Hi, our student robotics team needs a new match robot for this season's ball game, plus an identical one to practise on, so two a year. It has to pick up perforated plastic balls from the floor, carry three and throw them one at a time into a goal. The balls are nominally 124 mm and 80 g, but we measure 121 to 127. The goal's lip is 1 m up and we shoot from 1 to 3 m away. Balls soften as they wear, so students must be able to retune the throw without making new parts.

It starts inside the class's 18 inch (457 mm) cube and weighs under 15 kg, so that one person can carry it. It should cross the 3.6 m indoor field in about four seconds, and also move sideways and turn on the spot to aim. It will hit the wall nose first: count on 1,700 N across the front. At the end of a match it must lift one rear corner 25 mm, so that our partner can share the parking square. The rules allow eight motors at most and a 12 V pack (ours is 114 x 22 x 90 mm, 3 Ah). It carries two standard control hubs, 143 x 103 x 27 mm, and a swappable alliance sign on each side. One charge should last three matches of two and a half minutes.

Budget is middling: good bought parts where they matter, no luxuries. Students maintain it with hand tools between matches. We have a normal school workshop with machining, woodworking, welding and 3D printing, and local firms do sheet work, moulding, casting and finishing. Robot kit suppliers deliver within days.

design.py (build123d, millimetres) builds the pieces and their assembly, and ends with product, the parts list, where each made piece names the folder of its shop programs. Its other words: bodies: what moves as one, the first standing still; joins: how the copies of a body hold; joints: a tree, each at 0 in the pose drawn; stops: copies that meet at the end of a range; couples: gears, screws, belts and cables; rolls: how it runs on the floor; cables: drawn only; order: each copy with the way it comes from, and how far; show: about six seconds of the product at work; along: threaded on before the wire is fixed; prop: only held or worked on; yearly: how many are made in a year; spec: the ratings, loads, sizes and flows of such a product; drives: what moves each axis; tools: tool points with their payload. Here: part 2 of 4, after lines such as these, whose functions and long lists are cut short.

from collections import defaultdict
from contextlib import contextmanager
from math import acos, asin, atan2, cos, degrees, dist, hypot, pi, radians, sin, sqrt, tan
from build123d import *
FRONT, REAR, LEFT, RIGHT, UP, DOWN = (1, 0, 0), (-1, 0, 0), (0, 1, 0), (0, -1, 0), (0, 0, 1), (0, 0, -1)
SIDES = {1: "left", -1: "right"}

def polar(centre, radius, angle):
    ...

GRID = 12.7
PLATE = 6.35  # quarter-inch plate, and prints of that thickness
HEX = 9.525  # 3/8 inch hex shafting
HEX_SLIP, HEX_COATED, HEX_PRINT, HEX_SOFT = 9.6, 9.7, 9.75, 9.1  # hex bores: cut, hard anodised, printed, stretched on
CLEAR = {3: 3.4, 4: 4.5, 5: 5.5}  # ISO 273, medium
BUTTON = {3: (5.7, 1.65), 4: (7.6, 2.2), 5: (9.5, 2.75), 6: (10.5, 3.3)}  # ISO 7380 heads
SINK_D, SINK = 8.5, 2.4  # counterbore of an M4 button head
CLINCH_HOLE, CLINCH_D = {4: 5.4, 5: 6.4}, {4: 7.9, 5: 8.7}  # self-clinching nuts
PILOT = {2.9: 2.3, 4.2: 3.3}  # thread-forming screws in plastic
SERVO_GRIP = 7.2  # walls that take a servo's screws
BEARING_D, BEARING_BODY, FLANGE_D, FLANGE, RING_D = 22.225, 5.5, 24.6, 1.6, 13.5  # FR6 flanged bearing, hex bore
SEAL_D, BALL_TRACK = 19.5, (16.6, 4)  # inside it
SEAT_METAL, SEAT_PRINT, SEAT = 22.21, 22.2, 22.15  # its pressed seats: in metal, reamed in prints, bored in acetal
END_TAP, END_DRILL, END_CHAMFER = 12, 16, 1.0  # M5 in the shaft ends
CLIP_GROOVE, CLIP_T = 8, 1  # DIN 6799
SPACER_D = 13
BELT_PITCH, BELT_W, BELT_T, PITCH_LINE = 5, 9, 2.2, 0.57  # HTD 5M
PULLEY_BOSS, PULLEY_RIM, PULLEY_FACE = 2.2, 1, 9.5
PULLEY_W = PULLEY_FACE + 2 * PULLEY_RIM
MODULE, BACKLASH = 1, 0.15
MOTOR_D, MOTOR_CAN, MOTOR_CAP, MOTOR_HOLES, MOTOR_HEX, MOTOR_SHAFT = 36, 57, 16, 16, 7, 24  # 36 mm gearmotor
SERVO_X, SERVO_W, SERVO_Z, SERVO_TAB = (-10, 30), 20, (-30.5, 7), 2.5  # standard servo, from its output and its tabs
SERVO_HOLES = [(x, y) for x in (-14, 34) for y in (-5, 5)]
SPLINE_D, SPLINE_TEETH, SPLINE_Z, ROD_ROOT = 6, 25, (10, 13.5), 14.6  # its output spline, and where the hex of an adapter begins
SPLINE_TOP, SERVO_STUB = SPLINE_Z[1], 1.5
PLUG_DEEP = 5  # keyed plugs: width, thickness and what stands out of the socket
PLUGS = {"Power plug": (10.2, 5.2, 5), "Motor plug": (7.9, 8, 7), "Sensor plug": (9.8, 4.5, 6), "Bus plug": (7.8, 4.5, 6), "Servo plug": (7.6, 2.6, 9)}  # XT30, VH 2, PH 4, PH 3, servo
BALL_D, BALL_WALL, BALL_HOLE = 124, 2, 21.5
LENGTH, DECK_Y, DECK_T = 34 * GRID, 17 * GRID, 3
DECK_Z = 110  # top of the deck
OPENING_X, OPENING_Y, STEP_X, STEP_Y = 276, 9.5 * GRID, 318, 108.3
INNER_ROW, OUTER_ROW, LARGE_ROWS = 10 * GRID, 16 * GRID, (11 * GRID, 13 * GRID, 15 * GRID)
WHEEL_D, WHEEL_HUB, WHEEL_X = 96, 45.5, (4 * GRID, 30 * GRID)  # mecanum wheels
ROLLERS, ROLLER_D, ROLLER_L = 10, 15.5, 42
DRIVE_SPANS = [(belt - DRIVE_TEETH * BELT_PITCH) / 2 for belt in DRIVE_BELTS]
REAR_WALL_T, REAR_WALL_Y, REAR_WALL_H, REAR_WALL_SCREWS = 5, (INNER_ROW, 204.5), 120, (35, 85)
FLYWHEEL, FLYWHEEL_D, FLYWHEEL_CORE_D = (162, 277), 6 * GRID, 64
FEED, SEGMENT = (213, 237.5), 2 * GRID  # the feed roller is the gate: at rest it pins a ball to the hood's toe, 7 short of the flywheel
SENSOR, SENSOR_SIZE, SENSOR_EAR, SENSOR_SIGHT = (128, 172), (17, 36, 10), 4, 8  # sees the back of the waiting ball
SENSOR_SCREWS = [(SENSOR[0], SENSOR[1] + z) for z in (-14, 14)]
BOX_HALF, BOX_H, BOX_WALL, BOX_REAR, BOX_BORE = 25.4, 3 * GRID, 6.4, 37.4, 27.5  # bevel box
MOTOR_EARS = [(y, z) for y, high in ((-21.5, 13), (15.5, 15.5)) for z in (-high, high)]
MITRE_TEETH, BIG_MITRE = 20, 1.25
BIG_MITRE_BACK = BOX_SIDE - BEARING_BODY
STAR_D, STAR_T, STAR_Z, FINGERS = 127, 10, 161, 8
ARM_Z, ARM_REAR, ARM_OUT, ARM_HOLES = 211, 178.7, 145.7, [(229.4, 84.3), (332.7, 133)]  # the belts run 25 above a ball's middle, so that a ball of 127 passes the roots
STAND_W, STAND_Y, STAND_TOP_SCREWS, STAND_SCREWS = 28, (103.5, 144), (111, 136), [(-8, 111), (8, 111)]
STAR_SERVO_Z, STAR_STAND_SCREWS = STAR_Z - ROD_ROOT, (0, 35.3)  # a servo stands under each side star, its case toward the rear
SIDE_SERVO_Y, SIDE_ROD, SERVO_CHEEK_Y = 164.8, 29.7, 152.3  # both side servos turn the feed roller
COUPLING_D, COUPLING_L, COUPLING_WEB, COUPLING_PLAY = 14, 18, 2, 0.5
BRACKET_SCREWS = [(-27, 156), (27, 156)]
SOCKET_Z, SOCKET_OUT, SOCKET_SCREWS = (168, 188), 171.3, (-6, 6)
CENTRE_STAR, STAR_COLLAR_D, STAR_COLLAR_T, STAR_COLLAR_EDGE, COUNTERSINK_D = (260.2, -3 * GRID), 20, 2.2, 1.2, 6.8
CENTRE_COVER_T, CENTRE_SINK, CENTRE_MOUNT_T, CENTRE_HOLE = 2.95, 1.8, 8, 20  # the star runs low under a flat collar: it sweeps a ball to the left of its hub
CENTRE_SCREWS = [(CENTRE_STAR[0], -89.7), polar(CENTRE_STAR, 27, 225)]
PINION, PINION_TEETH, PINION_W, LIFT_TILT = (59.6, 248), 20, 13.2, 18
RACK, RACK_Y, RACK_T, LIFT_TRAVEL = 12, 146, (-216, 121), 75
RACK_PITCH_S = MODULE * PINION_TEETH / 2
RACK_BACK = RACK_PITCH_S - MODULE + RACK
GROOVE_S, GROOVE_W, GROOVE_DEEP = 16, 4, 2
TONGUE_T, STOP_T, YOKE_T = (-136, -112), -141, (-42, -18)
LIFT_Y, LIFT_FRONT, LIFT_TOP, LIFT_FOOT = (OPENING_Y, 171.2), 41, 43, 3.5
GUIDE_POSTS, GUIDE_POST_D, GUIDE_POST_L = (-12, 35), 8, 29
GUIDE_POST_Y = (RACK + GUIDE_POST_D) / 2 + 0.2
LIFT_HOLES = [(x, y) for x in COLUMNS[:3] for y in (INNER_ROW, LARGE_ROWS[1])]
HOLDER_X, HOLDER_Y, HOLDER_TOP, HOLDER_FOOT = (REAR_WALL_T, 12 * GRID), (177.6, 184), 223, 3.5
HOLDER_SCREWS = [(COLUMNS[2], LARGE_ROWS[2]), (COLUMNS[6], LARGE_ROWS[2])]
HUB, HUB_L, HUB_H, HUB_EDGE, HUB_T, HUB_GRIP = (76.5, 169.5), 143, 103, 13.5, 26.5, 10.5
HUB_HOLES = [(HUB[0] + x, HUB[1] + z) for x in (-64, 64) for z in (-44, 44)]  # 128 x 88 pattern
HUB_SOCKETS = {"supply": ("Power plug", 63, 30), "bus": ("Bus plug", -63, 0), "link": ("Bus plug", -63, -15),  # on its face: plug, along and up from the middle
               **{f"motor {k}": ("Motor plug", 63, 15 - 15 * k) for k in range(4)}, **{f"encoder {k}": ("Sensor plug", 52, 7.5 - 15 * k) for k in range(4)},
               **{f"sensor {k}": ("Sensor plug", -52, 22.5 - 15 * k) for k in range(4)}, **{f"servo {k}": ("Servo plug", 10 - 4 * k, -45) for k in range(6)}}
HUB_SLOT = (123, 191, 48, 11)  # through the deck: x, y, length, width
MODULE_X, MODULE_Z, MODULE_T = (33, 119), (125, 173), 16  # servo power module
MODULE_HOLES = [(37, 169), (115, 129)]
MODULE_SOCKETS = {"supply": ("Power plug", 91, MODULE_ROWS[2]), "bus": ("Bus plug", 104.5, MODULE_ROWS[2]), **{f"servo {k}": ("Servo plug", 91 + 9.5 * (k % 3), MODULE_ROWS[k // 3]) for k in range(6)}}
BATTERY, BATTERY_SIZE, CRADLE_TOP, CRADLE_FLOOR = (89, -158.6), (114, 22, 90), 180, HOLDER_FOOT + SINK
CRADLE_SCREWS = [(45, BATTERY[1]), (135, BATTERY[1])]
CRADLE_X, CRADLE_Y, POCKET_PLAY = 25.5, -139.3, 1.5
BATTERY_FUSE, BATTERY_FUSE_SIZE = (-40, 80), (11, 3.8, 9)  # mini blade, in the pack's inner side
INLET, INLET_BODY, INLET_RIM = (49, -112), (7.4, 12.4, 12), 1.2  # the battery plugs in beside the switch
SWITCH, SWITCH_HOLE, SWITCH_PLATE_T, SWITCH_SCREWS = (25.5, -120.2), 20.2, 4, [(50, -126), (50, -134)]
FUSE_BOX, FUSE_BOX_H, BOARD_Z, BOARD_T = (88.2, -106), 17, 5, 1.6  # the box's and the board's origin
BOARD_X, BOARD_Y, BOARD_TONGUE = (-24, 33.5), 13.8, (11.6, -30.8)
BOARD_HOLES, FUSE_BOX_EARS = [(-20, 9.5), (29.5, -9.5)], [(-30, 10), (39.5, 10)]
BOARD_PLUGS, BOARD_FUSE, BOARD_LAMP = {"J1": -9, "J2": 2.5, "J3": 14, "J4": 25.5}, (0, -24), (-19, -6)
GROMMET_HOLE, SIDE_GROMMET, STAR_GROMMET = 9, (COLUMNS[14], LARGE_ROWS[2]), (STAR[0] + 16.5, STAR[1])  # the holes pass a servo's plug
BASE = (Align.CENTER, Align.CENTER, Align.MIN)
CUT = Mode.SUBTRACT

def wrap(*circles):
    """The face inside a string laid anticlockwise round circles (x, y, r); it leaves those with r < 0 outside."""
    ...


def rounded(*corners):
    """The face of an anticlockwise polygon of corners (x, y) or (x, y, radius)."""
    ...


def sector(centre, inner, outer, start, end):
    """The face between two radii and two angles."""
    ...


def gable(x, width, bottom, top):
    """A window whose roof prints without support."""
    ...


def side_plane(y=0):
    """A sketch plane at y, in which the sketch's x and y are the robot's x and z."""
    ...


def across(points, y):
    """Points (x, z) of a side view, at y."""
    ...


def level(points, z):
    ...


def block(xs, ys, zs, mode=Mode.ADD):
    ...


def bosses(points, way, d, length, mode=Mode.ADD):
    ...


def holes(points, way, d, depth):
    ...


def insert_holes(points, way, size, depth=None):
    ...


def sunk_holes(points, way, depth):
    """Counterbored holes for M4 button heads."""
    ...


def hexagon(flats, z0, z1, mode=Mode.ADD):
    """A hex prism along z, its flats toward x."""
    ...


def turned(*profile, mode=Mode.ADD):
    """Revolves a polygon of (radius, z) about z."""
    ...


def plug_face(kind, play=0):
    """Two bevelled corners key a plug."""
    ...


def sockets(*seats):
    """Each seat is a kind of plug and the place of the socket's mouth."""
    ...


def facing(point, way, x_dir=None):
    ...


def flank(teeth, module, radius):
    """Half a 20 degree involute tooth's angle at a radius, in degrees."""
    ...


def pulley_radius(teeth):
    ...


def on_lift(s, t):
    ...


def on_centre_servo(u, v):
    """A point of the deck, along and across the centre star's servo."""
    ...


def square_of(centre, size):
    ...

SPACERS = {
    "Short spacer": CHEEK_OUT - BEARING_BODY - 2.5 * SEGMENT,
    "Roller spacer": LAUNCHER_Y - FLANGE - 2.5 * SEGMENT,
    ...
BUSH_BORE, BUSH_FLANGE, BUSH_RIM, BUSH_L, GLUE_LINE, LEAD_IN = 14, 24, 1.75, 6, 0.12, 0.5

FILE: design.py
def make_arm_stand():
    """Carries an arm plate."""
    height, (inner, outer) = ARM_Z - DECK_Z, STAND_Y
    with BuildPart() as stand:
        with BuildSketch():
            with Locations((0, (inner + outer) / 2)):
                RectangleRounded(STAND_W, outer - inner, 1.5)
        extrude(amount=height)
        with BuildSketch(Plane.YZ):
            add(gable((inner + outer) / 2, outer - inner - 14, 14, height - 12))
        extrude(amount=STAND_W, both=True, mode=CUT)
        insert_holes(level(STAND_SCREWS, 0), UP, 4)
        insert_holes([(0, y, height) for y in STAND_TOP_SCREWS], DOWN, 4)
    return stand.part


def make_star_stand(side):
    """In its servo's axes. The servo slides in from the outer side, and its lead leaves under the front bar."""
    floor, sole, seat, bar = DECK_Z - STAR_SERVO_Z, SERVO_Z[0] - 0.5, -SERVO_TAB, -SERVO_TAB - 9
    front, rear, toe, tail, nose = SERVO_X[0] - 0.3, SERVO_X[1] + 0.3, SERVO_X[0] + 1, SERVO_X[1] + 10.3, SERVO_X[0] - 8
    wall = SERVO_W / 2 + 0.3
    with BuildPart() as stand:
        with BuildSketch(side_plane(wall)):
            add(rounded((toe, floor), (tail, floor), (tail, seat), (nose, seat), (nose, bar), (toe, bar - 12)))
        extrude(amount=3, dir=LEFT)
        with BuildSketch(side_plane(wall)):
            add(rounded((toe, floor), (tail, floor), (tail, seat), (rear, seat), (rear, sole), (toe, sole)))
            add(rounded((nose, bar), (front, bar), (front, seat), (nose, seat)))
        extrude(amount=wall + SERVO_W / 2, dir=RIGHT)
        holes(level(SERVO_HOLES, seat), DOWN, PILOT[2.9], seat - bar)
        insert_holes([(x, 0, floor) for x in STAR_STAND_SCREWS], UP, 4, 7)
        if side < 0:
            mirror(about=Plane.XZ, mode=Mode.REPLACE)
    return stand.part


def make_feed_coupling():
    """Floats on the ends of the feed shaft and of a servo's shaft; its web keeps it between them."""
    r, half, web = COUPLING_D / 2, COUPLING_L / 2, COUPLING_WEB / 2
    with BuildPart() as coupling:
        turned((0, -half), (r, -half), (r, -web - 1), (r + 1, -web), (r + 1, web), (r, web), (r, half), (0, half))
        hexagon(HEX_PRINT, web, half, CUT)
        hexagon(HEX_PRINT, -half, -web, CUT)
    return coupling.part


def make_servo_bracket():
    """A socket for the servo plate, and a cheek that guards the servo's output. It stands on z = 0, the servo's axis over x = 0."""
    rod, (floor, rim), back = FEED[1] - DECK_Z, (z - DECK_Z for z in SOCKET_Z), SERVO_CHEEK_Y
    with BuildPart() as bracket:
        with BuildSketch():
            add(rounded((-33, ARM_OUT + 0.1), (33, ARM_OUT + 0.1), (37, SOCKET_OUT, PLATE), (-37, SOCKET_OUT, PLATE)))
        extrude(amount=rim)
        with BuildSketch(side_plane(ARM_OUT + 0.1)):
            add(rounded((-33, rim), (33, rim), (33, rod + 21, PLATE), (-33, rod + 21, PLATE)))
        extrude(amount=back - ARM_OUT - 0.1, dir=LEFT)
        with BuildSketch(Plane.YZ):
            add(rounded((back, rim), (back + 5, rim), (back + 5, rim + 8), (back, rim + 28)))
        extrude(amount=33, both=True)
        holes([(0, ARM_OUT, rod)], LEFT, 13, back - ARM_OUT)
        block((-31.8, 31.8), (SIDE_SERVO_Y - 0.2, SIDE_SERVO_Y + 3), (floor, rim), CUT)
        with BuildSketch(side_plane(ARM_OUT)):
            add(gable(0, 40, 0, floor - 4))
        extrude(amount=30, dir=LEFT, mode=CUT)
        screws = [(x, SOCKET_OUT, (floor + rim) / 2) for x in SOCKET_SCREWS]
        holes(screws, RIGHT, CLEAR[3], SOCKET_OUT - SIDE_SERVO_Y)
        holes(screws, RIGHT, PILOT[2.9], 15)
        insert_holes(level(BRACKET_SCREWS, 0), UP, 4)
    return bracket.part


def make_servo_plate():
    """In the servo's own axes: x runs down from its output, z along it."""
    foot, boss = FEED[1] - SOCKET_Z[0], SERVO_GRIP
    with BuildPart() as plate:
        with BuildSketch():
            add(rounded((-21, -31.5, 10), (foot, -31.5, 1), (foot, 31.5, 1), (-21, 31.5, 10)))
        extrude(amount=-2.8)
        with BuildSketch():
            add(rounded((-21, -19.5, 4), (42, -19.5, 4), (42, 19.5, 4), (-21, 19.5, 4)))
        extrude(amount=boss)
        block((SERVO_X[0] - 0.3, SERVO_X[1] + 0.3), (-SERVO_W / 2 - 0.3, SERVO_W / 2 + 0.3), (0, boss), CUT)
        block((-17.8, 37.8), (-SERVO_W / 2 - 0.3, SERVO_W / 2 + 0.3), (-3, 0), CUT)
        holes(level(SERVO_HOLES, 0), UP, PILOT[2.9], boss)
        holes([(FEED[1] - sum(SOCKET_Z) / 2, y, 0) for y in SOCKET_SCREWS], DOWN, CLEAR[3], 3)
    return plate.part


def make_centre_cover():
    """Sinks the screws of the centre star's mount; a ball rolls over its edges."""
    (x, y), top = CENTRE_STAR, CENTRE_COVER_T
    with BuildPart() as cover:
        with BuildSketch():
            add(rounded((226, -98, PLATE), (OPENING_X, -98, PLATE), (OPENING_X, y - 3, 2), (x + 13, y + 2), (x + 9, y + 18, 3), (x - 9, y + 18, 3), (x - 13, y + 2), (226, y - 3, PLATE)))
        extrude(amount=top)
        with BuildSketch(side_plane(-100)):
            add(rounded((226, 0), (OPENING_X, 0), (OPENING_X, 0.95), (OPENING_X - 3.5, top, 10), (237, top, 10), (233, 1.35, 5), (226, 1.35)))
        extrude(amount=100, dir=LEFT, mode=Mode.INTERSECT)
        holes([(x, y, 0)], UP, 14, top)
        holes(level(CENTRE_SCREWS, top), DOWN, CLEAR[3], top)
        holes(level(CENTRE_SCREWS, top), DOWN, 9, CENTRE_SINK)
    return cover.part


def make_centre_mount():
    """Hangs the centre star's servo under the deck."""
    x, y = CENTRE_STAR
    with BuildPart() as mount:
        with BuildSketch():
            add(wrap((*CENTRE_SCREWS[1], 6.5), (*CENTRE_SCREWS[0], 6.5), (x + 10, y - 38, 3), (x + 10, y + 17, 3), (x - 11, y + 17, 3)))
            with Locations(on_centre_servo(sum(SERVO_X) / 2, 0)):
                Rectangle(SERVO_W + 0.6, SERVO_X[1] - SERVO_X[0] + 0.6, mode=CUT)
        extrude(amount=CENTRE_MOUNT_T)
        holes(level([on_centre_servo(*p) for p in SERVO_HOLES], 0), UP, PILOT[2.9], CENTRE_MOUNT_T)
        insert_holes(level(CENTRE_SCREWS, CENTRE_MOUNT_T), DOWN, 3, CENTRE_MOUNT_T)
    return mount.part


def make_star_collar():
    """Keeps the centre star down, and sinks its screw, so that a ball rolls over it."""
    with BuildPart() as collar:
        Cylinder(STAR_COLLAR_D / 2, STAR_COLLAR_T, align=BASE)
        chamfer(collar.edges().group_by(Axis.Z)[-1], STAR_COLLAR_EDGE)
        with Locations((0, 0, STAR_COLLAR_T)):
            CounterSinkHole(3.2 / 2, COUNTERSINK_D / 2, counter_sink_angle=90)  # ISO 10642 M3
    return collar.part


PINION_COLLAR_L = RACK_Y - PINION_W / 2 - SPACERS["Short spacer"] - LIFT_Y[0] - PLATE - FLANGE


def make_pinion_collar():
    with BuildPart() as collar:
        Cylinder(11, PINION_COLLAR_L - 0.6, align=BASE)
        Cylinder(SPACER_D / 2, PINION_COLLAR_L, align=BASE)
        hexagon(HEX_PRINT, 0, PINION_COLLAR_L, CUT)
    return collar.part


# ================================================================ parking foot
GROOVE_END = TONGUE_T[1] + LIFT_TRAVEL  # meets the tongues when the foot is fully out
RACK_GAPS = [k * pi * MODULE for k in range(-62, 38)]


def rack_groove():
    return wrap((GROOVE_S, RACK_T[0] - GROOVE_W, GROOVE_W / 2), (GROOVE_S, GROOVE_END - GROOVE_W / 2, GROOVE_W / 2))


def make_rack():
    """In the lift's axes: x is s, z is t."""
    tip, root, slope = RACK_PITCH_S - MODULE, RACK_PITCH_S + 1.25 * MODULE, tan(radians(20))
    half = lambda s: pi * MODULE / 4 + BACKLASH / 4 + (RACK_PITCH_S - s) * slope
    teeth = [(s, t + way * half(s)) for t in RACK_GAPS[::-1] for s, way in ((tip, 1), (root, 1), (root, -1), (tip, -1))]
    with BuildPart() as rack:
        with BuildSketch(side_plane()):
            Polygon((tip, RACK_T[0]), (RACK_BACK, RACK_T[0]), (RACK_BACK, RACK_T[1]), (tip, RACK_T[1]), *teeth, align=None)
        extrude(amount=RACK / 2, both=True)
        for side in SIDES:
            with BuildSketch(side_plane(side * RACK / 2)):
                add(rack_groove())
            extrude(amount=GROOVE_DEEP, dir=(0, -side, 0), mode=CUT)
        holes([(RACK_BACK, 0, STOP_T)], REAR, 3, 6.3)
        holes([(RACK_BACK, 0, STOP_T)], REAR, 2.5, 7.5)
    return rack.part


def make_lift_frame():
    (inner, outer), front = LIFT_Y, LIFT_FRONT + PLATE
    at_height = lambda s, z: on_lift(s, (z - on_lift(s, 0)[1]) / cos(radians(LIFT_TILT)))
    rack_sides, low_edge, along = (RACK_Y - RACK / 2 - 0.25, RACK_Y + RACK / 2 + 0.25), 160.5, (*polar((0, 0), 1, -LIFT_TILT),)
    forward, sole, blend = (along[0], 0, along[1]), DECK_Z + LIFT_FOOT, 5
    with BuildPart() as frame:
        with BuildSketch(Plane.XY.offset(DECK_Z)):
            add(rounded((0.3, inner, 3), (62, inner), (62, low_edge), (38.3, low_edge), (38.3, outer, 3), (REAR_WALL_T + 0.3, outer), (REAR_WALL_T + 0.3, INNER_ROW - 0.3), (0.3, INNER_ROW - 0.3)))
        extrude(amount=LIFT_FOOT)
        with BuildSketch(side_plane(inner)):
            add(rounded((38.3, DECK_Z), at_height(front, DECK_Z), (*on_lift(front, LIFT_TOP), 3), (*on_lift(-12, LIFT_TOP), 8), (38.3, 252)))
            add(rounded((47, 150, 4), (62, 150, 4), (84, 222, 4), (47, 222, 4)), mode=CUT)
        extrude(amount=PLATE, dir=LEFT)
        with BuildSketch(side_plane(inner)):
            add(rounded(at_height(LIFT_FRONT, DECK_Z), at_height(front, DECK_Z), (*on_lift(front, LIFT_TOP), 3), on_lift(LIFT_FRONT, LIFT_TOP)))
        extrude(amount=outer - inner, dir=LEFT)
        with BuildSketch(side_plane(outer)):
            add(rounded(at_height(LIFT_FRONT + 1, 188), on_lift(LIFT_FRONT + 1, LIFT_TOP), (*on_lift(-7, LIFT_TOP), 8), on_lift(-7, 10.3), on_lift(SERVO_X[1] + 0.3, 10.3),
                        on_lift(SERVO_X[1] + 0.3, -10.3), on_lift(SERVO_X[0] - 0.3, -10.3), on_lift(SERVO_X[0] - 0.3, 9), (*on_lift(-19, 9), 3), on_lift(-19, -14)))
        extrude(amount=SERVO_GRIP)
        with BuildSketch(Plane.YZ.offset(40)):
            add(rounded((low_edge, DECK_Z - 1), (outer + 1, DECK_Z - 1), (outer + 1, 188), (low_edge, 176)))  # room for the servo power module
        extrude(amount=60, mode=CUT)
        for y in (rack_sides[0] - PLATE, rack_sides[1]):
            with BuildSketch(side_plane(y)):
                add(rounded((REAR_WALL_T + 0.3, DECK_Z), (50, DECK_Z), (50, 140), (27, 140), (19.5, 133, 6), (REAR_WALL_T + 0.3, DECK_Z + LIFT_FOOT)))
            extrude(amount=PLATE, dir=LEFT)
        block((0, 37), rack_sides, (DECK_Z, DECK_Z + LIFT_FOOT), CUT)
        with BuildSketch(side_plane(rack_sides[0])):
            add(rounded(at_height(RACK_BACK + 0.3, DECK_Z), at_height(front, DECK_Z), at_height(front, 138), at_height(RACK_BACK + 0.3, 138)))
            add(rounded(on_lift(RACK_BACK + 0.3, YOKE_T[0]), on_lift(LIFT_FRONT + 1, YOKE_T[0]), on_lift(LIFT_FRONT + 1, 16), on_lift(RACK_BACK + 0.3, 16)))
        extrude(amount=rack_sides[1] - rack_sides[0], dir=LEFT)
        for y, way in zip(rack_sides, (RIGHT, LEFT)):  # a yoke takes a sideways push on the rack off the guide posts
            with BuildSketch(side_plane(y)):
                add(rounded(on_lift(15, YOKE_T[0]), on_lift(LIFT_FRONT + 1, YOKE_T[0]), on_lift(LIFT_FRONT + 1, YOKE_T[1]), on_lift(15, YOKE_T[1])))
            extrude(amount=5, dir=way)
        with BuildSketch(side_plane(rack_sides[0])):
            add(rounded((0, DECK_Z - 1), at_height(RACK_BACK + 0.3, DECK_Z - 1), at_height(RACK_BACK + 0.3, 120), (0, 120)))
        extrude(amount=rack_sides[1] - rack_sides[0], dir=LEFT, mode=CUT)
        for y, way in zip(rack_sides, (LEFT, RIGHT)):
            with BuildSketch(side_plane(y)):
                add(wrap(*[(*on_lift(GROOVE_S, t), GROOVE_W / 2 - 0.25) for t in (TONGUE_T[0], TONGUE_T[1] - GROOVE_W / 2 + 0.25)]))
            extrude(amount=GROOVE_DEEP, dir=way)
        holes(across([PINION], inner), LEFT, SEAT_PRINT, PLATE)
        holes(across([PINION], outer), RIGHT, MODULE * (PINION_TEETH + 3), SERVO_GRIP)  # the pinion goes in on its servo
        holes(across([on_lift(*p) for p in SERVO_HOLES], outer), RIGHT, PILOT[2.9], SERVO_GRIP)
        insert_holes([p for side in SIDES for p in across([on_lift(LIFT_FRONT, t) for t in GUIDE_POSTS], RACK_Y + side * GUIDE_POST_Y)], forward, 3, PLATE)
        for y, way in ((rack_sides[0] - PLATE, -1), (rack_sides[1] + PLATE, 1)):
            with BuildSketch(Plane.YZ.offset(38.3)):
                with Locations((y + way * blend / 2, sole + blend / 2)):
                    Rectangle(blend, blend)
                with Locations((y + way * blend, sole + blend)):
                    Circle(blend, mode=CUT)
            extrude(amount=-28.5)
        holes(level(LIFT_HOLES, DECK_Z), UP, CLEAR[4], LIFT_FOOT)
        holes(level(LIFT_HOLES, sole), UP, SINK_D, blend)
    return frame.part


GUIDE_POST_GROOVES, GUIDE_POST_CORE = (3, 6, 9), 6.8


def make_guide_post():
    """One of four that keep the rack in line with its pinion."""
    with BuildPart() as post:
        Cylinder(GUIDE_POST_D / 2, GUIDE_POST_L, align=BASE)
        for z in GUIDE_POST_GROOVES:
            turned(*[(r, GUIDE_POST_L - z - wide) for r, wide in ((GUIDE_POST_CORE / 2, 0.8), (5, 0.8), (5, 0), (GUIDE_POST_CORE / 2, 0))], mode=CUT)
        holes([(0, 0, 0)], UP, 3.2, GUIDE_POST_L)
    return post.part


# ================================================================ holders
def hub_plate(side):
    """The upright plate for a hub, with its foot."""
    (x0, x1), (y0, y1) = HOLDER_X, (side * y for y in HOLDER_Y)
    extrude(side_plane(y0) * rounded((x0, DECK_Z), (x1, DECK_Z), (x1, HOLDER_TOP, PLATE), (x0, HOLDER_TOP, 1.5)), amount=abs(y1 - y0), dir=(0, side, 0))
    block((x0, HUB_SLOT[0] - HUB_SLOT[2] / 2 - 1.5), (y1, side * 196), (DECK_Z, DECK_Z + HOLDER_FOOT))
    extrude(Plane.YZ.offset(x1) * Face(Wire.make_polygon([(y1, DECK_Z), (side * 196, DECK_Z), (side * 190, 150), (y1, 160)])), amount=4, dir=REAR)
    for x in (52, 100):
        extrude(side_plane(y0) * gable(x, 36, 182, 214), amount=abs(y1 - y0), dir=(0, side, 0), mode=CUT)
    insert_holes(across(HUB_HOLES, y1), (0, -side, 0), 3, abs(y1 - y0))
    holes([(x, side * y, DECK_Z) for x, y in HOLDER_SCREWS], UP, CLEAR[4], HOLDER_FOOT)
    holes([(x0, (y0 + y1) / 2, DECK_Z + z) for z in REAR_WALL_SCREWS], FRONT, PILOT[2.9], 12)


def make_hub_holder():
    with BuildPart() as holder:
        hub_plate(1)
        insert_holes(across(MODULE_HOLES, HOLDER_Y[0]), LEFT, 3, HOLDER_Y[1] - HOLDER_Y[0])
    return holder.part


def make_battery_cradle():
    """The battery's pocket, the control hub's plate and the post of the main switch, in one print."""
    x1, plate = HOLDER_X[1], -HOLDER_Y[0]
    with BuildPart() as cradle:
        with BuildSketch(Plane.XY.offset(DECK_Z)):
            add(rounded((CRADLE_X, plate), (x1, plate), (x1, CRADLE_Y, 14), (57.4, CRADLE_Y, 3), (57.4, -121, 2), (43, -121, 2), (43, CRADLE_Y), (CRADLE_X, CRADLE_Y - 6)))
        extrude(amount=CRADLE_TOP - DECK_Z)
        with BuildSketch(Plane.XY.offset(DECK_Z)):
            add(rounded((CRADLE_X + 1, -154), (44, -154), (44, -124), (10, -124), (10, -131)))
        extrude(amount=HOLDER_FOOT)
        with BuildSketch(Plane.YZ.offset(CRADLE_X)):
            add(rounded((plate, CRADLE_TOP), (plate + 6.2, CRADLE_TOP), (plate + 2, CRADLE_TOP + 2), (plate, CRADLE_TOP + 6.2)))
        extrude(amount=x1 - CRADLE_X)
        hub_plate(-1)
        with BuildSketch(Plane.XY.offset(DECK_Z + CRADLE_FLOOR)) as pocket:
            with Locations(BATTERY):
                SlotOverall(BATTERY_SIZE[0] + 4, BATTERY_SIZE[1] + 2 * POCKET_PLAY)
        extrude(amount=CRADLE_TOP - DECK_Z - CRADLE_FLOOR, mode=CUT)
        extrude(Pos(0, 0, CRADLE_TOP - 1 - DECK_Z - CRADLE_FLOOR) * pocket.sketch, amount=2, taper=-45, mode=CUT)
        with BuildSketch(side_plane(CRADLE_Y)):
            for x in (80, 120):
                add(gable(x, 32, 122, 172))
        extrude(amount=HOLDER_Y[1] + CRADLE_Y, mode=CUT)
        sunk_holes(level(CRADLE_SCREWS, DECK_Z + CRADLE_FLOOR), DOWN, CRADLE_FLOOR)
        holes(level(SWITCH_SCREWS, CRADLE_TOP), DOWN, PILOT[2.9], 11)
    return cradle.part


def make_switch_plate():
    with BuildPart() as plate:
        with BuildSketch():
            add(wrap((*SWITCH, 18.7), (SWITCH[0], CRADLE_Y + 6, 6), (51.4, CRADLE_Y + 6, 6), (53.4, -108, 4)))
        extrude(amount=SWITCH_PLATE_T)
        holes([(*SWITCH, 0)], UP, SWITCH_HOLE, SWITCH_PLATE_T)
        holes([(*SWITCH, 0)], UP, SWITCH_HOLE + 5, SWITCH_PLATE_T - 2)
        holes(level(SWITCH_SCREWS, 0), UP, CLEAR[3], SWITCH_PLATE_T)
        with Locations((*INLET, 0)):
            Box(INLET_BODY[0] + 2 * GLUE_LINE, INLET_BODY[1] + 2 * GLUE_LINE, SWITCH_PLATE_T, align=BASE, mode=CUT)
    return plate.part


def board_outline(margin):
    (x0, x1), y, (half, tip), r = BOARD_X, BOARD_Y + margin, BOARD_TONGUE, 1 + max(margin, 0) / 2
    x0, x1, half, tip = x0 - margin, x1 + margin, half + margin, tip - margin
    return rounded((x0, -y, r), (-half, -y, 1), (-half, tip, r), (half, tip, r), (half, -y, 1), (x1, -y, r), (x1, y, r), (x0, y, r))


def make_fuse_board():
    with BuildPart() as board:
        with BuildSketch():
            add(board_outline(0))
            with Locations(*BOARD_HOLES):
                Circle(1.6, mode=CUT)
        extrude(amount=BOARD_T)
    return board.part


def make_fuse_box():
    """Open below; the fuse and the plugs reach the board through its roof."""
    roof = FUSE_BOX_H - 2
    with BuildPart() as box:
        with BuildSketch():
            add(board_outline(2.2))
            with Locations(*FUSE_BOX_EARS):
                RectangleRounded(9, 8, 2)
        extrude(amount=FUSE_BOX_H)
        with BuildSketch():
            add(board_outline(0.6))
        extrude(amount=roof, mode=CUT)
        bosses(level(BOARD_HOLES, BOARD_Z + BOARD_T), UP, 6.4, roof - BOARD_Z - BOARD_T)
        holes(level(BOARD_HOLES, BOARD_Z + BOARD_T), UP, PILOT[2.9], 9)
        holes(level(FUSE_BOX_EARS, 0), UP, PILOT[2.9], 12)
        with BuildSketch(Plane.XY.offset(roof)):
            with Locations(*[(x, 0) for x in BOARD_PLUGS.values()]):
                Rectangle(6.2, 11.4)
            with Locations(BOARD_FUSE):
                Rectangle(18, 8.4)
            with Locations(BOARD_LAMP):
                Circle(2.8)  # window of the supply lamp
        extrude(amount=2, mode=CUT)
        block((-BOARD_TONGUE[0] - 3, BOARD_TONGUE[0] + 3), (-17.4, -16.6), (FUSE_BOX_H - 0.6, FUSE_BOX_H), CUT)  # seam
    return box.part


# ================================================================ bought parts
def shank(d, length):
    return [(0, -length), (0.38 * d, -length), (d / 2, 0.12 * d - length), (d / 2, 0)]


def make_button_screw(d, length, flange=0):
    across_head, high = BUTTON[d]
    rim = [(flange / 2, 0), (flange / 2, 0.9), (across_head / 2 - 0.3, 0.9)] if flange else [(across_head / 2, 0), (across_head / 2, 0.15 * high)]
    with BuildPart() as screw:
        with BuildSketch(Plane.XZ):
            with BuildLine():
                Polyline((0.4 * d, high), (0, high), *shank(d, length), *rim)
                RadiusArc(rim[-1], (0.4 * d, high), -0.8 * d)
            make_face()
        revolve(axis=Axis.Z)
        hexagon({3: 2, 4: 2.5, 5: 3, 6: 4}[d], 0.35 * high, high, CUT)
    return screw.part


def make_cap_screw(length):
    """ISO 4762 M3."""
    with BuildPart() as screw:
        turned(*shank(3, length), (2.75, 0), (2.75, 2.7), (2.5, 3), (0, 3))
        hexagon(2.5, 1.4, 3, CUT)
    return screw.part


def make_tapping_screw(d, length):
    with BuildPart() as screw:
        turned((0, -length), (0.1 * d, -length), (d / 2, 0.8 * d - length), (d / 2, 0), (0.95 * d, 0), (0.95 * d, 0.48 * d), (0.62 * d, 0.83 * d), (0, 0.83 * d))
        with Locations((0, 0, 0.45 * d)):
            Box(d, 0.22 * d, d, align=BASE, mode=CUT)
            Box(0.22 * d, d, d, align=BASE, mode=CUT)
    return screw.part


def make_sunk_screw(length):
    """ISO 10642 M3."""
    with BuildPart() as screw:
        turned(*shank(3, length)[:-1], (1.5, -1.86), (3.36, 0), (0, 0))
        hexagon(2, -1.1, 0, CUT)
    return screw.part


def make_set_screw(d, length):
    """ISO 4026."""
    with BuildPart() as screw:
        turned(*shank(d, length), (0, 0))
        hexagon(d / 2, -1.8, 0, CUT)
    return screw.part


def make_lock_nut(d):
    """ISO 10511."""
    flats, high, total = {4: (7, 3.2, 5), 5: (8, 4.7, 6.2)}[d]
    with BuildPart() as nut:
        hexagon(flats, 0, high)
        turned((0, high), (0.47 * flats, high), (0.4 * flats, total), (0, total))
        holes([(0, 0, 0)], UP, d, total)
    return nut.part


def make_clinch_nut(size):
    """The sheet's face is z = 0."""
    bore, shank, body = size / 2, CLINCH_HOLE[size] / 2, CLINCH_D[size] / 2
    with BuildPart() as nut:
        turned((bore, -0.9), (shank, -0.9), (shank, 0), (body, 0), (body, 2), (bore, 2))
    return nut.part


def make_ring(bore, outside, z0, z1):
    with BuildPart() as ring:
        turned((bore / 2, z0), (outside / 2, z0), (outside / 2, z1), (bore / 2, z1))
    return ring.part


def make_rubber_foot():
    with BuildPart() as foot:
        turned((0, 0), (5, 0), (5, -2.4), (4.4, -3), (0, -3))
    return foot.part


def make_grommet():
    """For the deck, whose underside is z = 0."""
    with BuildPart() as grommet:
        r, bore, lip = GROMMET_HOLE / 2, GROMMET_HOLE / 2 - 1, GROMMET_HOLE / 2 + 1
        turned((bore, -1.2), (lip, -1.2), (lip, 0), (r, 0), (r, DECK_T), (lip, DECK_T), (lip, DECK_T + 1.2), (bore, DECK_T + 1.2))
    return grommet.part


def make_edge_trim(length, width, radius, sheet):
    """Rubber U strip round a window in a sheet whose underside is z = 0."""
    with BuildPart() as trim:
        with BuildSketch():
            RectangleRounded(length, width, radius)
        extrude(amount=sheet)
        for z in (-1, sheet):
            with BuildSketch(Plane.XY.offset(z)):
                RectangleRounded(length + 2, width + 2, radius + 1)
            extrude(amount=1)
        with BuildSketch(Plane.XY.offset(-1)):
            RectangleRounded(length - 2, width - 2, radius - 1)
        extrude(amount=sheet + 2, mode=CUT)
    return trim.part


def make_e_clip():
    with BuildPart() as clip:
        with BuildSketch():
            Circle(8)
            Circle(CLIP_GROOVE / 2, mode=CUT)
            Polygon((0, 0), (3, -3.4), (9, -4.6), (9, 4.6), (3, 3.4), align=None, mode=CUT)
        extrude(amount=CLIP_T)
    return clip.part


def make_bearing_outer(sealed=False):
    """The flange lies on z = 0; shields are part of it, rubber seals are not."""
    bore, shield, step = SEAL_D / 2, RING_D / 2 + 0.1, 0.4
    shields = [(bore, FLANGE - step), (shield, FLANGE - step), (shield, step - BEARING_BODY), (bore, step - BEARING_BODY)] * (not sealed)
    with BuildPart() as ring:
        turned((bore, -BEARING_BODY), (BEARING_D / 2 - 0.3, -BEARING_BODY), (BEARING_D / 2, 0.3 - BEARING_BODY), (BEARING_D / 2, 0), (FLANGE_D / 2, 0), (FLANGE_D / 2, FLANGE), (bore, FLANGE), *shields)
        if sealed:
            ball_track(mode=CUT)
    return ring.part


def ball_track(play=0, mode=Mode.ADD):
    with Locations((0, 0, (FLANGE - BEARING_BODY) / 2)):
        Torus(BALL_TRACK[0] / 2, BALL_TRACK[1] / 2 + play, mode=mode)


def make_bearing_inner(sealed=False):
    with BuildPart() as ring:
        bosses([(0, 0, -BEARING_BODY)], UP, RING_D, BEARING_BODY + FLANGE)
        hexagon(HEX_SLIP, -BEARING_BODY, FLANGE, CUT)
        if sealed:
            ball_track(0.1, CUT)
    return ring.part


def make_bearing_seal():
    with BuildPart() as seal:
        add(make_ring(RING_D + 0.2, SEAL_D, 0.3 - BEARING_BODY, FLANGE - 0.3))
        ball_track()
    return seal.part

def make_pulley(teeth, on_motor=False):
    """HTD 5M. Its rims begin at z = 0; beyond them lies a boss, or on a motor a hub with a set screw."""
    r = pulley_radius(teeth)
    with BuildPart() as pulley:
        with BuildSketch():
            Circle(r)
            with PolarLocations(r - 0.6, teeth):
                Circle(1.55, mode=CUT)
        extrude(amount=PULLEY_W)
        bosses([(0, 0, 0), (0, 0, PULLEY_W - PULLEY_RIM)], UP, 2 * r + 2.8, PULLEY_RIM)
        bosses([(0, 0, PULLEY_W)], UP, *((16, 6) if on_motor else (SPACER_D, PULLEY_BOSS)))
        hexagon(MOTOR_HEX + 0.05 if on_motor else HEX_SLIP, 0, PULLEY_W + 6, CUT)
        if on_motor:
            holes([(0, 0, PULLEY_W + 3)], FRONT, 4, 8)
    return pulley.part


def make_belt(span, teeth, other_teeth):
    """Its back, from a pulley at the origin to one along x, between the rims."""
    r0, r1 = pulley_radius(teeth) + 0.02, pulley_radius(other_teeth) + 0.02
    with BuildPart() as belt:
        with BuildSketch(Plane.XY.offset((PULLEY_W - BELT_W) / 2)):
            add(wrap((0, 0, r0 + BELT_T), (span, 0, r1 + BELT_T)))
            add(wrap((0, 0, r0), (span, 0, r1)), mode=CUT)
        extrude(amount=BELT_W)
    return belt.part


def make_mitre_gear(module, back):
    """Its apex is the origin and its body lies toward -z; a tooth stands on +x."""
    r, toe = module * MITRE_TEETH / 2, 0.77
    virtual, cone = MITRE_TEETH * sqrt(2), r * sqrt(2)

    def on_back_cone(height, way):
        angle = radians(flank(virtual, module, cone + height))
        up = (cone + height) * cos(angle) - cone
        return Vector(r + up / sqrt(2), way * (cone + height) * sin(angle), -r + up / sqrt(2))

    heights = [module * h for h in (-1.45, -0.7, 0, 0.5, 0.95)]
    heel = [on_back_cone(h, -1) for h in heights] + [on_back_cone(h, 1) for h in heights[::-1]]
    tooth = Solid.make_loft([Wire.make_polygon(heel), Wire.make_polygon([p * toe for p in heel])], ruled=True)
    root, face = 1.25 * module / sqrt(2), 8.4 * module
    with BuildPart() as gear:
        turned((0, -face), (toe * (r - root) - 0.02, -face), (r - root + 0.1, -r - root - 0.1), (0.8 * r, -r - 2 * module), (0.8 * r, 1.5 - back), (SPACER_D / 2, 1.5 - back), (SPACER_D / 2, -back), (0, -back))
        with PolarLocations(0, MITRE_TEETH):
            add(tooth)
        holes([(0, 0, -face)], DOWN, 12.2, BUTTON[5][1])
        hexagon(HEX_SLIP, -back, 0, CUT)
    return gear.part


def roller_place(k, hand):
    return Rot(0, 0, 90 + k * 360 / ROLLERS) * Pos((WHEEL_D - ROLLER_D) / 2, 0, 0) * Rot(45 * hand, 0, 0)


def make_mecanum_hub(hand):
    with BuildPart() as claw:
        Cylinder(2, ROLLER_L + 4)
        for z in (-ROLLER_L / 2 - 2.5, ROLLER_L / 2 + 0.3):
            with BuildSketch(Plane.XY.offset(z)):
                add(wrap((0, 0, 3.2), (-15, 0, 4)))
            extrude(amount=2.2)
    with BuildPart() as hub:
        Cylinder(10, WHEEL_HUB)
        bosses([(0, 0, -17), (0, 0, 15)], UP, 62, 2)
        with Locations(*[roller_place(k, hand) for k in range(ROLLERS)]):
            add(claw.part)
        hexagon(HEX_SLIP, -WHEEL_HUB, WHEEL_HUB, CUT)
    return hub.part


def make_mecanum_roller():
    half = ROLLER_L / 2
    with BuildPart() as roller:
        with BuildSketch(Plane.XZ):
            with BuildLine():
                Polyline((5, half), (2.05, half), (2.05, -half), (5, -half))
                ThreePointArc((5, -half), (ROLLER_D / 2, 0), (5, half))
            make_face()
        revolve(axis=Axis.Z)
    return roller.part


def make_soft_wheel(d, width, bore, windows=0):
    with BuildPart() as wheel:
        with BuildSketch():
            Circle(d / 2)
            for k in range(windows):
                add(sector((0, 0), 0.21 * d, d / 2 - 0.1 * d, k * 360 / windows, (k + 0.72) * 360 / windows), mode=CUT)
        extrude(amount=width)
        chamfer(wheel.edges().filter_by(GeomType.CIRCLE).group_by(SortBy.RADIUS)[-1], 0.3)
        hexagon(bore, 0, width, CUT)
    return wheel.part


def make_flywheel_core():
    with BuildPart() as core:
        with BuildSketch():
            Circle(FLYWHEEL_CORE_D / 2)
            for k in range(5):
                add(sector((0, 0), 13, FLYWHEEL_CORE_D / 2 - 4, 72 * k, 72 * k + 52), mode=CUT)
        extrude(amount=GRID)
        hexagon(HEX_SLIP, 0, GRID, CUT)
    return core.part


def make_flywheel_tread():
    with BuildPart() as tread:
        r = FLYWHEEL_D / 2
        turned((FLYWHEEL_CORE_D / 2, 0), (r - 0.3, 0), (r, 0.3), (r, GRID - 0.3), (r - 0.3, GRID), (FLYWHEEL_CORE_D / 2, GRID))
    return tread.part


def make_star():
    fingers = [circle for k in range(FINGERS) for circle in ((*polar((0, 0), STAR_D / 2 - 1.6, k * 360 / FINGERS), 1.6), (*polar((0, 0), 27.8, (k + 0.5) * 360 / FINGERS), -6.3))]
    with BuildPart() as star:
        with BuildSketch():
            add(wrap(*fingers))
        extrude(amount=STAR_T)
        turned((10.5, STAR_T), (12, STAR_T), (12, STAR_T - 0.6), (10.5, STAR_T - 0.6), mode=CUT)
        hexagon(HEX_SOFT, 0, STAR_T, CUT)
    return star.part


def make_gearmotor(gearbox):
    """Its face lies on z = 0."""
    with BuildPart() as motor:
        r, can = MOTOR_D / 2, -gearbox - MOTOR_CAN
        turned((0, 0), (r - 0.5, 0), (r, -0.5), (r, -gearbox), (r - 1, -gearbox), (r - 1, -gearbox - 2), (r + 0.4, -gearbox - 2), (r + 0.4, can + 10), (r - 0.2, can + 10), (r - 0.2, can), (0, can))
        holes([(0, 0, 0)], DOWN, 12.1, 8)
        holes(level(square_of((0, 0), MOTOR_HOLES), 0), DOWN, 4, 10)
    return motor.part


def make_motor_shaft():
    with BuildPart() as shaft:
        bosses([(0, 0, -7.9)], UP, 12, 7.6)
        hexagon(MOTOR_HEX, -0.3, MOTOR_SHAFT)
    return shaft.part


CAP_FACE = MOTOR_D / 2 + 1
CAP_SOCKETS = [(kind, facing((x, CAP_FACE, -9.5), LEFT, UP)) for kind, x in (("Motor plug", -4.5), ("Sensor plug", 4.5))]  # power and encoder


def make_encoder_cap():
    """Hangs from z = 0; its two sockets look toward +y."""
    with BuildPart() as cap:
        bosses([(0, 0, 0)], DOWN, MOTOR_D, MOTOR_CAP)
        chamfer(cap.edges().filter_by(GeomType.CIRCLE).sort_by(Axis.Z)[0], 1)
        turned((MOTOR_D / 2 - 0.4, -3), (MOTOR_D / 2 + 1, -3), (MOTOR_D / 2 + 1, -3.4), (MOTOR_D / 2 - 0.4, -3.4), mode=CUT)
        holes([(0, 0, -MOTOR_CAP)], UP, 9, 1)
        bosses([(0, 0, 1 - MOTOR_CAP)], DOWN, 4, 1)
        holes([(x, 0, -MOTOR_CAP) for x in (-12.5, 12.5)], UP, 4.5, 1.5)
        block((-9.5, 9.5), (10, CAP_FACE), (-15.4, -3.6))
        sockets(*CAP_SOCKETS)
    return cap.part


STAGE_L, EAR_T, LAUNCH_CAN = 23.5, 10.5, 61  # the launcher's motor, from its face
OUTPUT_L = BOX_REAR - BIG_MITRE * 8.4 - BUTTON[5][1]


def make_launcher_stage():
    """The motor's mounting plate and 1:1 front stage; z = 0 is its face, x is the robot's y."""
    with BuildPart() as stage:
        with BuildSketch():
            RegularPolygon(18.4, 8, major_radius=False, rotation=22.5)
            for ear in MOTOR_EARS:
                add(wrap((*ear, 3), (ear[0] / 2, ear[1] / 2, 6)))
        extrude(amount=-EAR_T)
        bosses([(0, 0, -EAR_T)], DOWN, MOTOR_D, STAGE_L - EAR_T)
        spigot = (BOX_BORE - 0.03) / 2  # centres it in the bevel box
        turned((0, 0), (spigot, 0), (spigot, 3 - LEAD_IN), (spigot - LEAD_IN, 3), (0, 3))
        holes([(0, 0, 3)], DOWN, 14.1, 11)
        holes(level(MOTOR_EARS, 0), DOWN, CLEAR[3], EAR_T)
    return stage.part


def make_launcher_can():
    with BuildPart() as can:
        turned((0, 0), (17, 0), (17, -3), (18.2, -3), (18.2, -5), (17.9, -5), (17.9, -10), (18.5, -10), (18.5, -43.5), (17.9, -43.5), (17.9, -LAUNCH_CAN), (0, -LAUNCH_CAN))
        block((-1.8, 1.8), (17.9, 19), (-43.5, -10), CUT)
    return can.part


def make_launcher_output():
    with BuildPart() as shaft:
        bosses([(0, 0, -7.9)], UP, 14, 7.9 + BOX_REAR - BIG_MITRE_BACK)
        hexagon(HEX, 0, OUTPUT_L)
        holes([(0, 0, OUTPUT_L)], DOWN, 5, END_TAP)
    return shaft.part


def make_servo():
    """The output is on z, the top of the mounting tabs on z = 0."""
    (x0, x1), (z0, z1) = SERVO_X, SERVO_Z
    with BuildPart() as servo:
        with BuildSketch(Plane.XY.offset(z0)):
            with Locations(((x0 + x1) / 2, 0)):
                RectangleRounded(x1 - x0, SERVO_W, 1.5)
        extrude(amount=z1 - z0)
        for z in (z0 + 2.5, z0 + 7):
            with BuildSketch(Plane.XY.offset(z)):
                with Locations(((x0 + x1) / 2, 0)):
                    Rectangle(x1 - x0 + 1, SERVO_W + 1)
                    RectangleRounded(x1 - x0 - 0.6, SERVO_W - 0.6, 1.2, mode=CUT)
            extrude(amount=0.4, mode=CUT)
        block((x0 - 7.2, x1 + 7.2), (-9, 9), (-SERVO_TAB, 0))
        block((x0 - SERVO_STUB, x0), (-2.8, 2.8), (z0 + 3.2, z0 + 6.6))
        holes([(x, y, z0) for x in (x0 + 2.6, x1 - 2.6) for y in (-7.4, 7.4)], UP, 3.6, 1.2)  # the case screws
        turned((0, z1), (9.5, z1), (9.5, z1 + 1.5), (7, z1 + 2.5), (0, z1 + 2.5))
        holes([(0, 0, z1 - 3)], UP, SPLINE_D + 0.1, 6)
        holes(level(SERVO_HOLES, 0), DOWN, CLEAR[3], SERVO_TAB)
    return servo.part


def spline_face(play=0):
    return Face(Wire.make_polygon([polar((0, 0), SPLINE_D / 2 + play - 0.35 * (k % 2), k * 180 / SPLINE_TEETH) for k in range(2 * SPLINE_TEETH)]))


def make_servo_spline():
    with BuildPart() as spline:
        bosses([(0, 0, SPLINE_Z[0])], DOWN, SPLINE_D, SPLINE_Z[0] - SERVO_Z[1] + 2.9)
        extrude(Pos(0, 0, SPLINE_Z[0]) * spline_face(), amount=SPLINE_TOP - SPLINE_Z[0], dir=UP)
        holes([(0, 0, SPLINE_TOP)], DOWN, 3, 7.5)
    return spline.part


def make_servo_rod(length, bore=6):
    """A 3/8 hex shaft with a 25-tooth socket, in its servo's axes. Its plain bore passes the head of the screw that holds it, or only the shank."""
    end, corner = ROD_ROOT + length, HEX / sqrt(3)
    with BuildPart() as rod:
        bosses([(0, 0, 10.5)], UP, 12, ROD_ROOT - 10.5)
        hexagon(HEX, ROD_ROOT, end)
        turned((corner - END_CHAMFER, end), (corner + 1, end), (corner + 1, end - END_CHAMFER - 1), mode=CUT)
        extrude(Pos(0, 0, SPLINE_TOP) * spline_face(0.01), amount=4, dir=DOWN, mode=CUT)
        holes([(0, 0, SPLINE_TOP)], UP, 3.2, 2)
        holes([(0, 0, SPLINE_TOP + 2)], UP, bore, length)
    return rod.part


def hub_socket(side, name):
    """The control hub's motor side is its rear end, the expansion hub's its front end."""
    kind, along, up = HUB_SOCKETS[name]
    return kind, facing((HUB[0] + side * along, side * HUB_EDGE, HUB[1] + up), (0, side, 0), UP)


def module_socket(name):
    kind, x, z = MODULE_SOCKETS[name]
    return kind, facing((x, -MODULE_T, z), RIGHT)


def make_hub(side):
    """In the robot's x and z, its back on y = 0. The right one is the control hub, with the computer's sockets on top."""
    x, z = HUB
    top, bottom, half = z + HUB_H / 2, z - HUB_H / 2, HUB_L / 2
    with BuildPart() as hub:
        with BuildSketch(side_plane()):
            with Locations(HUB):
                RectangleRounded(HUB_L, HUB_H, 3)
        extrude(amount=HUB_EDGE, dir=LEFT)
        with BuildSketch(Plane.XY.offset(top)):
            add(rounded((x - half + 1.5, 0), (x + half - 1.5, 0), (x + half, 9), (x + half, HUB_EDGE, 1.5), (x - half, HUB_EDGE, 1.5), (x - half, 9)))
        extrude(amount=-HUB_H, mode=Mode.INTERSECT)
        block((x - 42.5, x + 42.5), (HUB_EDGE, HUB_T), (bottom + 14, top))
        block((x - 48, x + 48), (HUB_EDGE, HUB_EDGE + 7), (bottom + 14, top - 10))
        with BuildSketch(Plane.XY.offset(top)):
            add(rounded((x - 35, 5), (x + 35, 5), (x + 42, 12), (x + 42, HUB_T), (x - 42, HUB_T), (x - 42, 12)))
        extrude(amount=-2, mode=CUT)
        holes(across(HUB_HOLES, 0), LEFT, CLEAR[3], HUB_EDGE)
        with BuildSketch(side_plane(HUB_GRIP)):
            with Locations(*[(x + a * half, z + b * HUB_H / 2) for a in SIDES for b in SIDES]):
                RectangleRounded(24, 24, 4)  # the corners are stepped down for the screws
        extrude(amount=HUB_EDGE - HUB_GRIP, dir=LEFT, mode=CUT)
        if side < 0:
            for port_x, port_y, wide, high in ((58, 18, 15, 5.6), (89, 17.5, 13, 5.7), (108.5, 17.5, 12.6, 5.7), (74, 9.2, 7.6, 4), (74, 21.5, 8.4, 2.8)):
                block((port_x - wide / 2, port_x + wide / 2), (port_y - high / 2, port_y + high / 2), (top - 8, top), CUT)
                block((port_x - wide / 2 + 2, port_x + wide / 2 - 2), (port_y - 0.5, port_y + 0.5), (top - 8, top - 3))
            mirror(about=Plane.XZ, mode=Mode.REPLACE)
        sockets(*[hub_socket(side, name) for name in HUB_SOCKETS])
    return hub.part


def make_servo_module():
    """In the robot's x and z, its back on y = 0."""
    with BuildPart() as module:
        with BuildSketch(side_plane()):
            with Locations((sum(MODULE_X) / 2, sum(MODULE_Z) / 2)):
                RectangleRounded(MODULE_X[1] - MODULE_X[0], MODULE_Z[1] - MODULE_Z[0], 3)
        extrude(amount=MODULE_T)
        holes(across(MODULE_HOLES, 0), RIGHT, CLEAR[3], MODULE_T)
        holes(across(MODULE_HOLES, -MODULE_T), LEFT, 6.4, MODULE_T - HUB_GRIP)
        sockets(*map(module_socket, MODULE_SOCKETS))
    return module.part


SENSOR_SOCKET = ("Sensor plug", facing((0, 0, SENSOR_SIZE[2]), UP))


def make_ball_sensor():
    """Looks along -z from z = 0."""
    wide, long, high = SENSOR_SIZE
    with BuildPart() as sensor:
        with BuildSketch():
            RectangleRounded(wide, long, 4)
        extrude(amount=SENSOR_EAR)
        Box(wide, long / 2, high, align=BASE)
        holes([(0, z - SENSOR[1], 0) for _, z in SENSOR_SCREWS], UP, CLEAR[3], SENSOR_EAR)
        holes([(0, 0, 0)], UP, SENSOR_SIGHT - 2, 1)
        sockets(SENSOR_SOCKET)
    return sensor.part


BATTERY_FUSE_SEAT = facing((BATTERY_FUSE[0], BATTERY_SIZE[1] / 2 + 2 - BATTERY_FUSE_SIZE[2], BATTERY_FUSE[1]), LEFT)


def make_battery():
    length, width, height = BATTERY_SIZE
    with BuildPart() as battery:
        with BuildSketch():
            SlotOverall(length, width)
        extrude(amount=height)
        chamfer(battery.edges().group_by(Axis.Z)[-1], 10.5, 3, reference=battery.faces().sort_by(Axis.Z)[-1])
        with BuildSketch():  # the sleeve draws in between the cells
            with GridLocations((length - width) / 4, width + 7, 4, 2):
                Circle(4.5)
        extrude(amount=height, mode=CUT)
        with BuildSketch():  # it bulges over the fuse holder, where the leads leave the cells
            SlotOverall(length, width)
            with Locations((-length / 2, 0)):
                Rectangle(24, width, align=(Align.MIN, Align.MIN), mode=Mode.INTERSECT)
        extrude(amount=height - 1)
        with Locations(BATTERY_FUSE_SEAT):
            Box(BATTERY_FUSE_SIZE[0] + 0.1, BATTERY_FUSE_SIZE[1] - 0.04, BATTERY_FUSE_SIZE[2], align=BASE, mode=CUT)  # the holder grips the fuse
    return battery.part


def make_block(size):
    with BuildPart() as piece:
        Box(*size, align=BASE)
    return piece.part


INLET_SOCKET = ("Power plug", facing((0, 0, INLET_RIM), UP, LEFT))


def make_inlet():
    """XT30 panel inlet; the panel's face is z = 0."""
    wide, long, deep = INLET_BODY
    with BuildPart() as inlet:
        Box(wide + 2 * INLET_RIM, long + 2 * INLET_RIM, INLET_RIM, align=BASE)
        block((-wide / 2, wide / 2), (-long / 2, long / 2), (-deep, 0))
        sockets(INLET_SOCKET)
    return inlet.part


SWITCH_TABS, SWITCH_TAB_Z, SLEEVE_L = (-4, 4), (-23, -16), 14


def make_tab_terminal():
    """Insulated receptacle for a 4.8 x 0.8 tab; its mouth is on z = 0."""
    with BuildPart() as terminal:
        block((-1.8, 1.8), (-3.6, 3.6), (-SLEEVE_L, 0))
        block((-0.37, 0.37), (-2.45, 2.45), (-7.5, 0), CUT)
    return terminal.part


def make_switch():
    """Round snap-in rocker for a 20.2 hole; the panel's face is z = 0."""
    with BuildPart() as switch:
        turned((0, 1.2), (8.2, 1.2), (8.2, 2), (11, 2), (11.5, 1.2), (13.5, 1.2), (14, 0), (10, 0), (10, -2.05), (10.5, -2.05), (9.6, -7), (9.6, -16), (0, -16))
        for x in SWITCH_TABS:
            block((x - 0.4, x + 0.4), (-2.4, 2.4), SWITCH_TAB_Z)
    return switch.part


def make_rocker():
    with BuildPart() as rocker:
        bosses([(0, 0, 1.2)], UP, 16, 5)
        with BuildSketch(side_plane()):
            add(rounded((-9, 6), (1, 3, 12), (9, 2.6), (9, 8), (-9, 8)))
        extrude(amount=9, both=True, mode=CUT)
    return rocker.part


def make_plug(kind):
    """The mouth of its socket is z = 0."""
    with BuildPart() as plug:
        with BuildSketch(Plane.XY.offset(-PLUG_DEEP)):
            add(plug_face(kind))
        extrude(amount=PLUG_DEEP + PLUGS[kind][2])
    return plug.part


def make_ball():
    """Moulded in halves about z, with 26 holes."""
    r = BALL_D / 2
    rings = [(-90, 1, 0), (-58, 4, 0), (-17, 8, 0), (17, 8, 22.5), (58, 4, 25), (90, 1, 0)]
    with BuildPart() as ball:
        Sphere(r)
        Sphere(r - BALL_WALL, mode=CUT)
        turned((r - 0.4, 0), (r + 0.2, -0.3), (r + 0.2, 0.3), mode=CUT)
        with Locations(*[Rot(0, 0, start + 180 + k * 360 / count) * Rot(0, 90 - latitude, 0) * Pos(0, 0, r - 8) for latitude, count, start in rings for k in range(count)]):
            Cylinder(BALL_HOLE / 2, 10, align=BASE, mode=CUT)
    return ball.part


# ================================================================ where every copy lies, in the order of assembly
PLACES, BODIES, JOINS, ORDER, CABLES = defaultdict(list), defaultdict(list, chassis=[]), [], [], []
BENCH = [ORDER]


def on_shaft(centre, y, way=1, angle=0):
    """At y on a cross-wise axis: z points to the left (way 1) or right, and x rises by angle."""
    return Plane((centre[0], y, centre[1]), x_dir=(cos(radians(angle)), 0, sin(radians(angle))), z_dir=(0, way, 0)).location


def upright(centre, z, way=1, angle=0):
    return Plane((*centre, z), x_dir=(*polar((0, 0), 1, angle), 0), z_dir=(0, 0, way)).location


def way_of(place, way=UP):
    """A direction of a placed piece, in the robot's axes."""
    return tuple(round(v, 6) for v in (place * Pos(way)).position - place.position)


def spot(place, point):
    return tuple((place * Pos(point)).position)


def copy_of(piece, place, body="chassis"):
    PLACES[piece].append(place)
    BODIES[body].append(name := f"{piece}-{len(PLACES[piece])}")
    return name


def step(names, way, travel):
    BENCH[-1].append({"put": names, "from": way, "travel": travel} if travel else {"put": names, "path": way})


def fit(piece, place, way=UP, travel=20, body="chassis", into=None, how="press"):
    """One copy goes in from that way; into is the copy that it is joined to."""
    step([name := copy_of(piece, place, body)], way, travel)
    JOINS.extend([[name, into, how]] if into else [])
    return name


def fasten(piece, points, way, body="chassis", into=None, path=None):
    """Screws, inserts or nuts whose heads look that way, in one step."""
    names = [copy_of(piece, facing(point, way), body) for point in points]
    step(names, *((path, None) if path else (way, 3 + float(piece.rpartition("x")[2]))))
    JOINS.extend([name, into, "press"] for name in names if into)  # inserts are melted in and hold by their knurls


def bolt(piece, points, way, grip, nut_path=((0, 0, -100),)):
    """Screws with lock nuts, which come in by nut_path."""
    fasten(piece, points, way)
    fasten("Lock nut", [tuple(Vector(p) - Vector(way) * grip) for p in points], tuple(-v for v in way), path=nut_path)


def out_of_channel(side):
    return [(0, 0, -7), (0, -18 * side, 0), (0, 0, -100)]


@contextmanager
def built_aside(name, way, travel):
    BENCH.append(steps := [])
    yield
    BENCH.pop()
    ORDER.append({"group": name, "steps": steps})
    step(["@" + name], way, travel)


def bearing(place, seat, body, sealed=False):
    """A light press centres it; its flange and what lies on its shaft keep it in the seat."""
    rings = [copy_of("Sealed bearing outer" if sealed else "Bearing outer", place), copy_of("Sealed bearing inner" if sealed else "Bearing inner", place, body)]
    step(rings + [copy_of("Bearing seal", place) for _ in range(sealed)], way_of(place), 7)
    JOINS.append([rings[0], seat, "press"])


def end_screw(place, body, travel=11):
    fit("End screw", place, way_of(place), travel, body)


def stack(start, pieces, body, free):
    """Threads pieces (the names of one unit's parts, length) on a shaft from start along its z; the shaft ends at free."""
    z = 0
    for *parts, length in pieces:
        step([copy_of(part, start * Pos(0, 0, z), body) for part in parts], way_of(start), free - z + 2)
        z += length


def spacers(name, count=1):
    return [(name, SPACERS[name])] * count


def belt(piece, place):
    """Laid round its pulleys on the bench; all three then slide onto their shafts together. The centres are fixed, at the belt's pitch length."""
    BENCH[-1].append({"put": [name := copy_of(piece, place)], "in_place": "wound"})
    return name


def gearmotor(kind, gearbox, place, body, way, travel):
    names = [copy_of(kind, place), copy_of(kind + " cap", place * Pos(0, 0, -gearbox - MOTOR_CAN)), copy_of(kind + " shaft", place, body)]
    step(names, way, travel)
    return names


def set_screw(place, body):
    """Locks the motor pulley at place."""
    fit("Lock-patch set screw", place * facing((MOTOR_HEX / 2 + 4, 0, PULLEY_W + 3), FRONT), way_of(place, FRONT), 6, body)


def servo(kind, rod, place, body, turn=0, screw=True):
    output = place * Rot(0, 0, turn)
    step(names := [copy_of(kind, place), copy_of(kind + " spline", output, body)], way_of(place), 20)
    rod = fit(rod, output, way_of(place), 6, body)
    if screw:
        fit("Lock-patch cap screw M3x8", output * Pos(0, 0, SPLINE_TOP + 2), way_of(place), 70, body)
    return names, rod


def mesh(teeth, angle, toward, other_teeth):
    """The angle of a gear whose neighbour, with a tooth at angle, sees it in the direction toward."""
    return toward + 180 + ((toward - angle) * teeth / 360 % 1 + 0.5) * 360 / other_teeth


JOINTS, COUPLES, DRIVES = [], [], []


def hinge(name, at, axis=LEFT, **more):
    JOINTS.append({"name": name, "type": "hinge", "on": "chassis", "moves": name, "at": at, "axis": axis, **more})


def couple(follows, drive, between, **how):
    COUPLES.append({"follows": follows, "drive": drive, "between": between, **how})


def drive(joint, by, stall, rpm):
    """Peak is the stall torque and speed the free speed; these motors are sold with no continuous rating, so rated is taken as 0.4 of stall."""
    DRIVES.append({"joint": joint, "by": by, "rated": round(0.4 * stall, 3), "peak": stall, "speed": 6 * rpm})


def past_motor_shaft(side):
    return [(0, 0, -14), (0, 16 * side, 0), (0, 0, -90)]
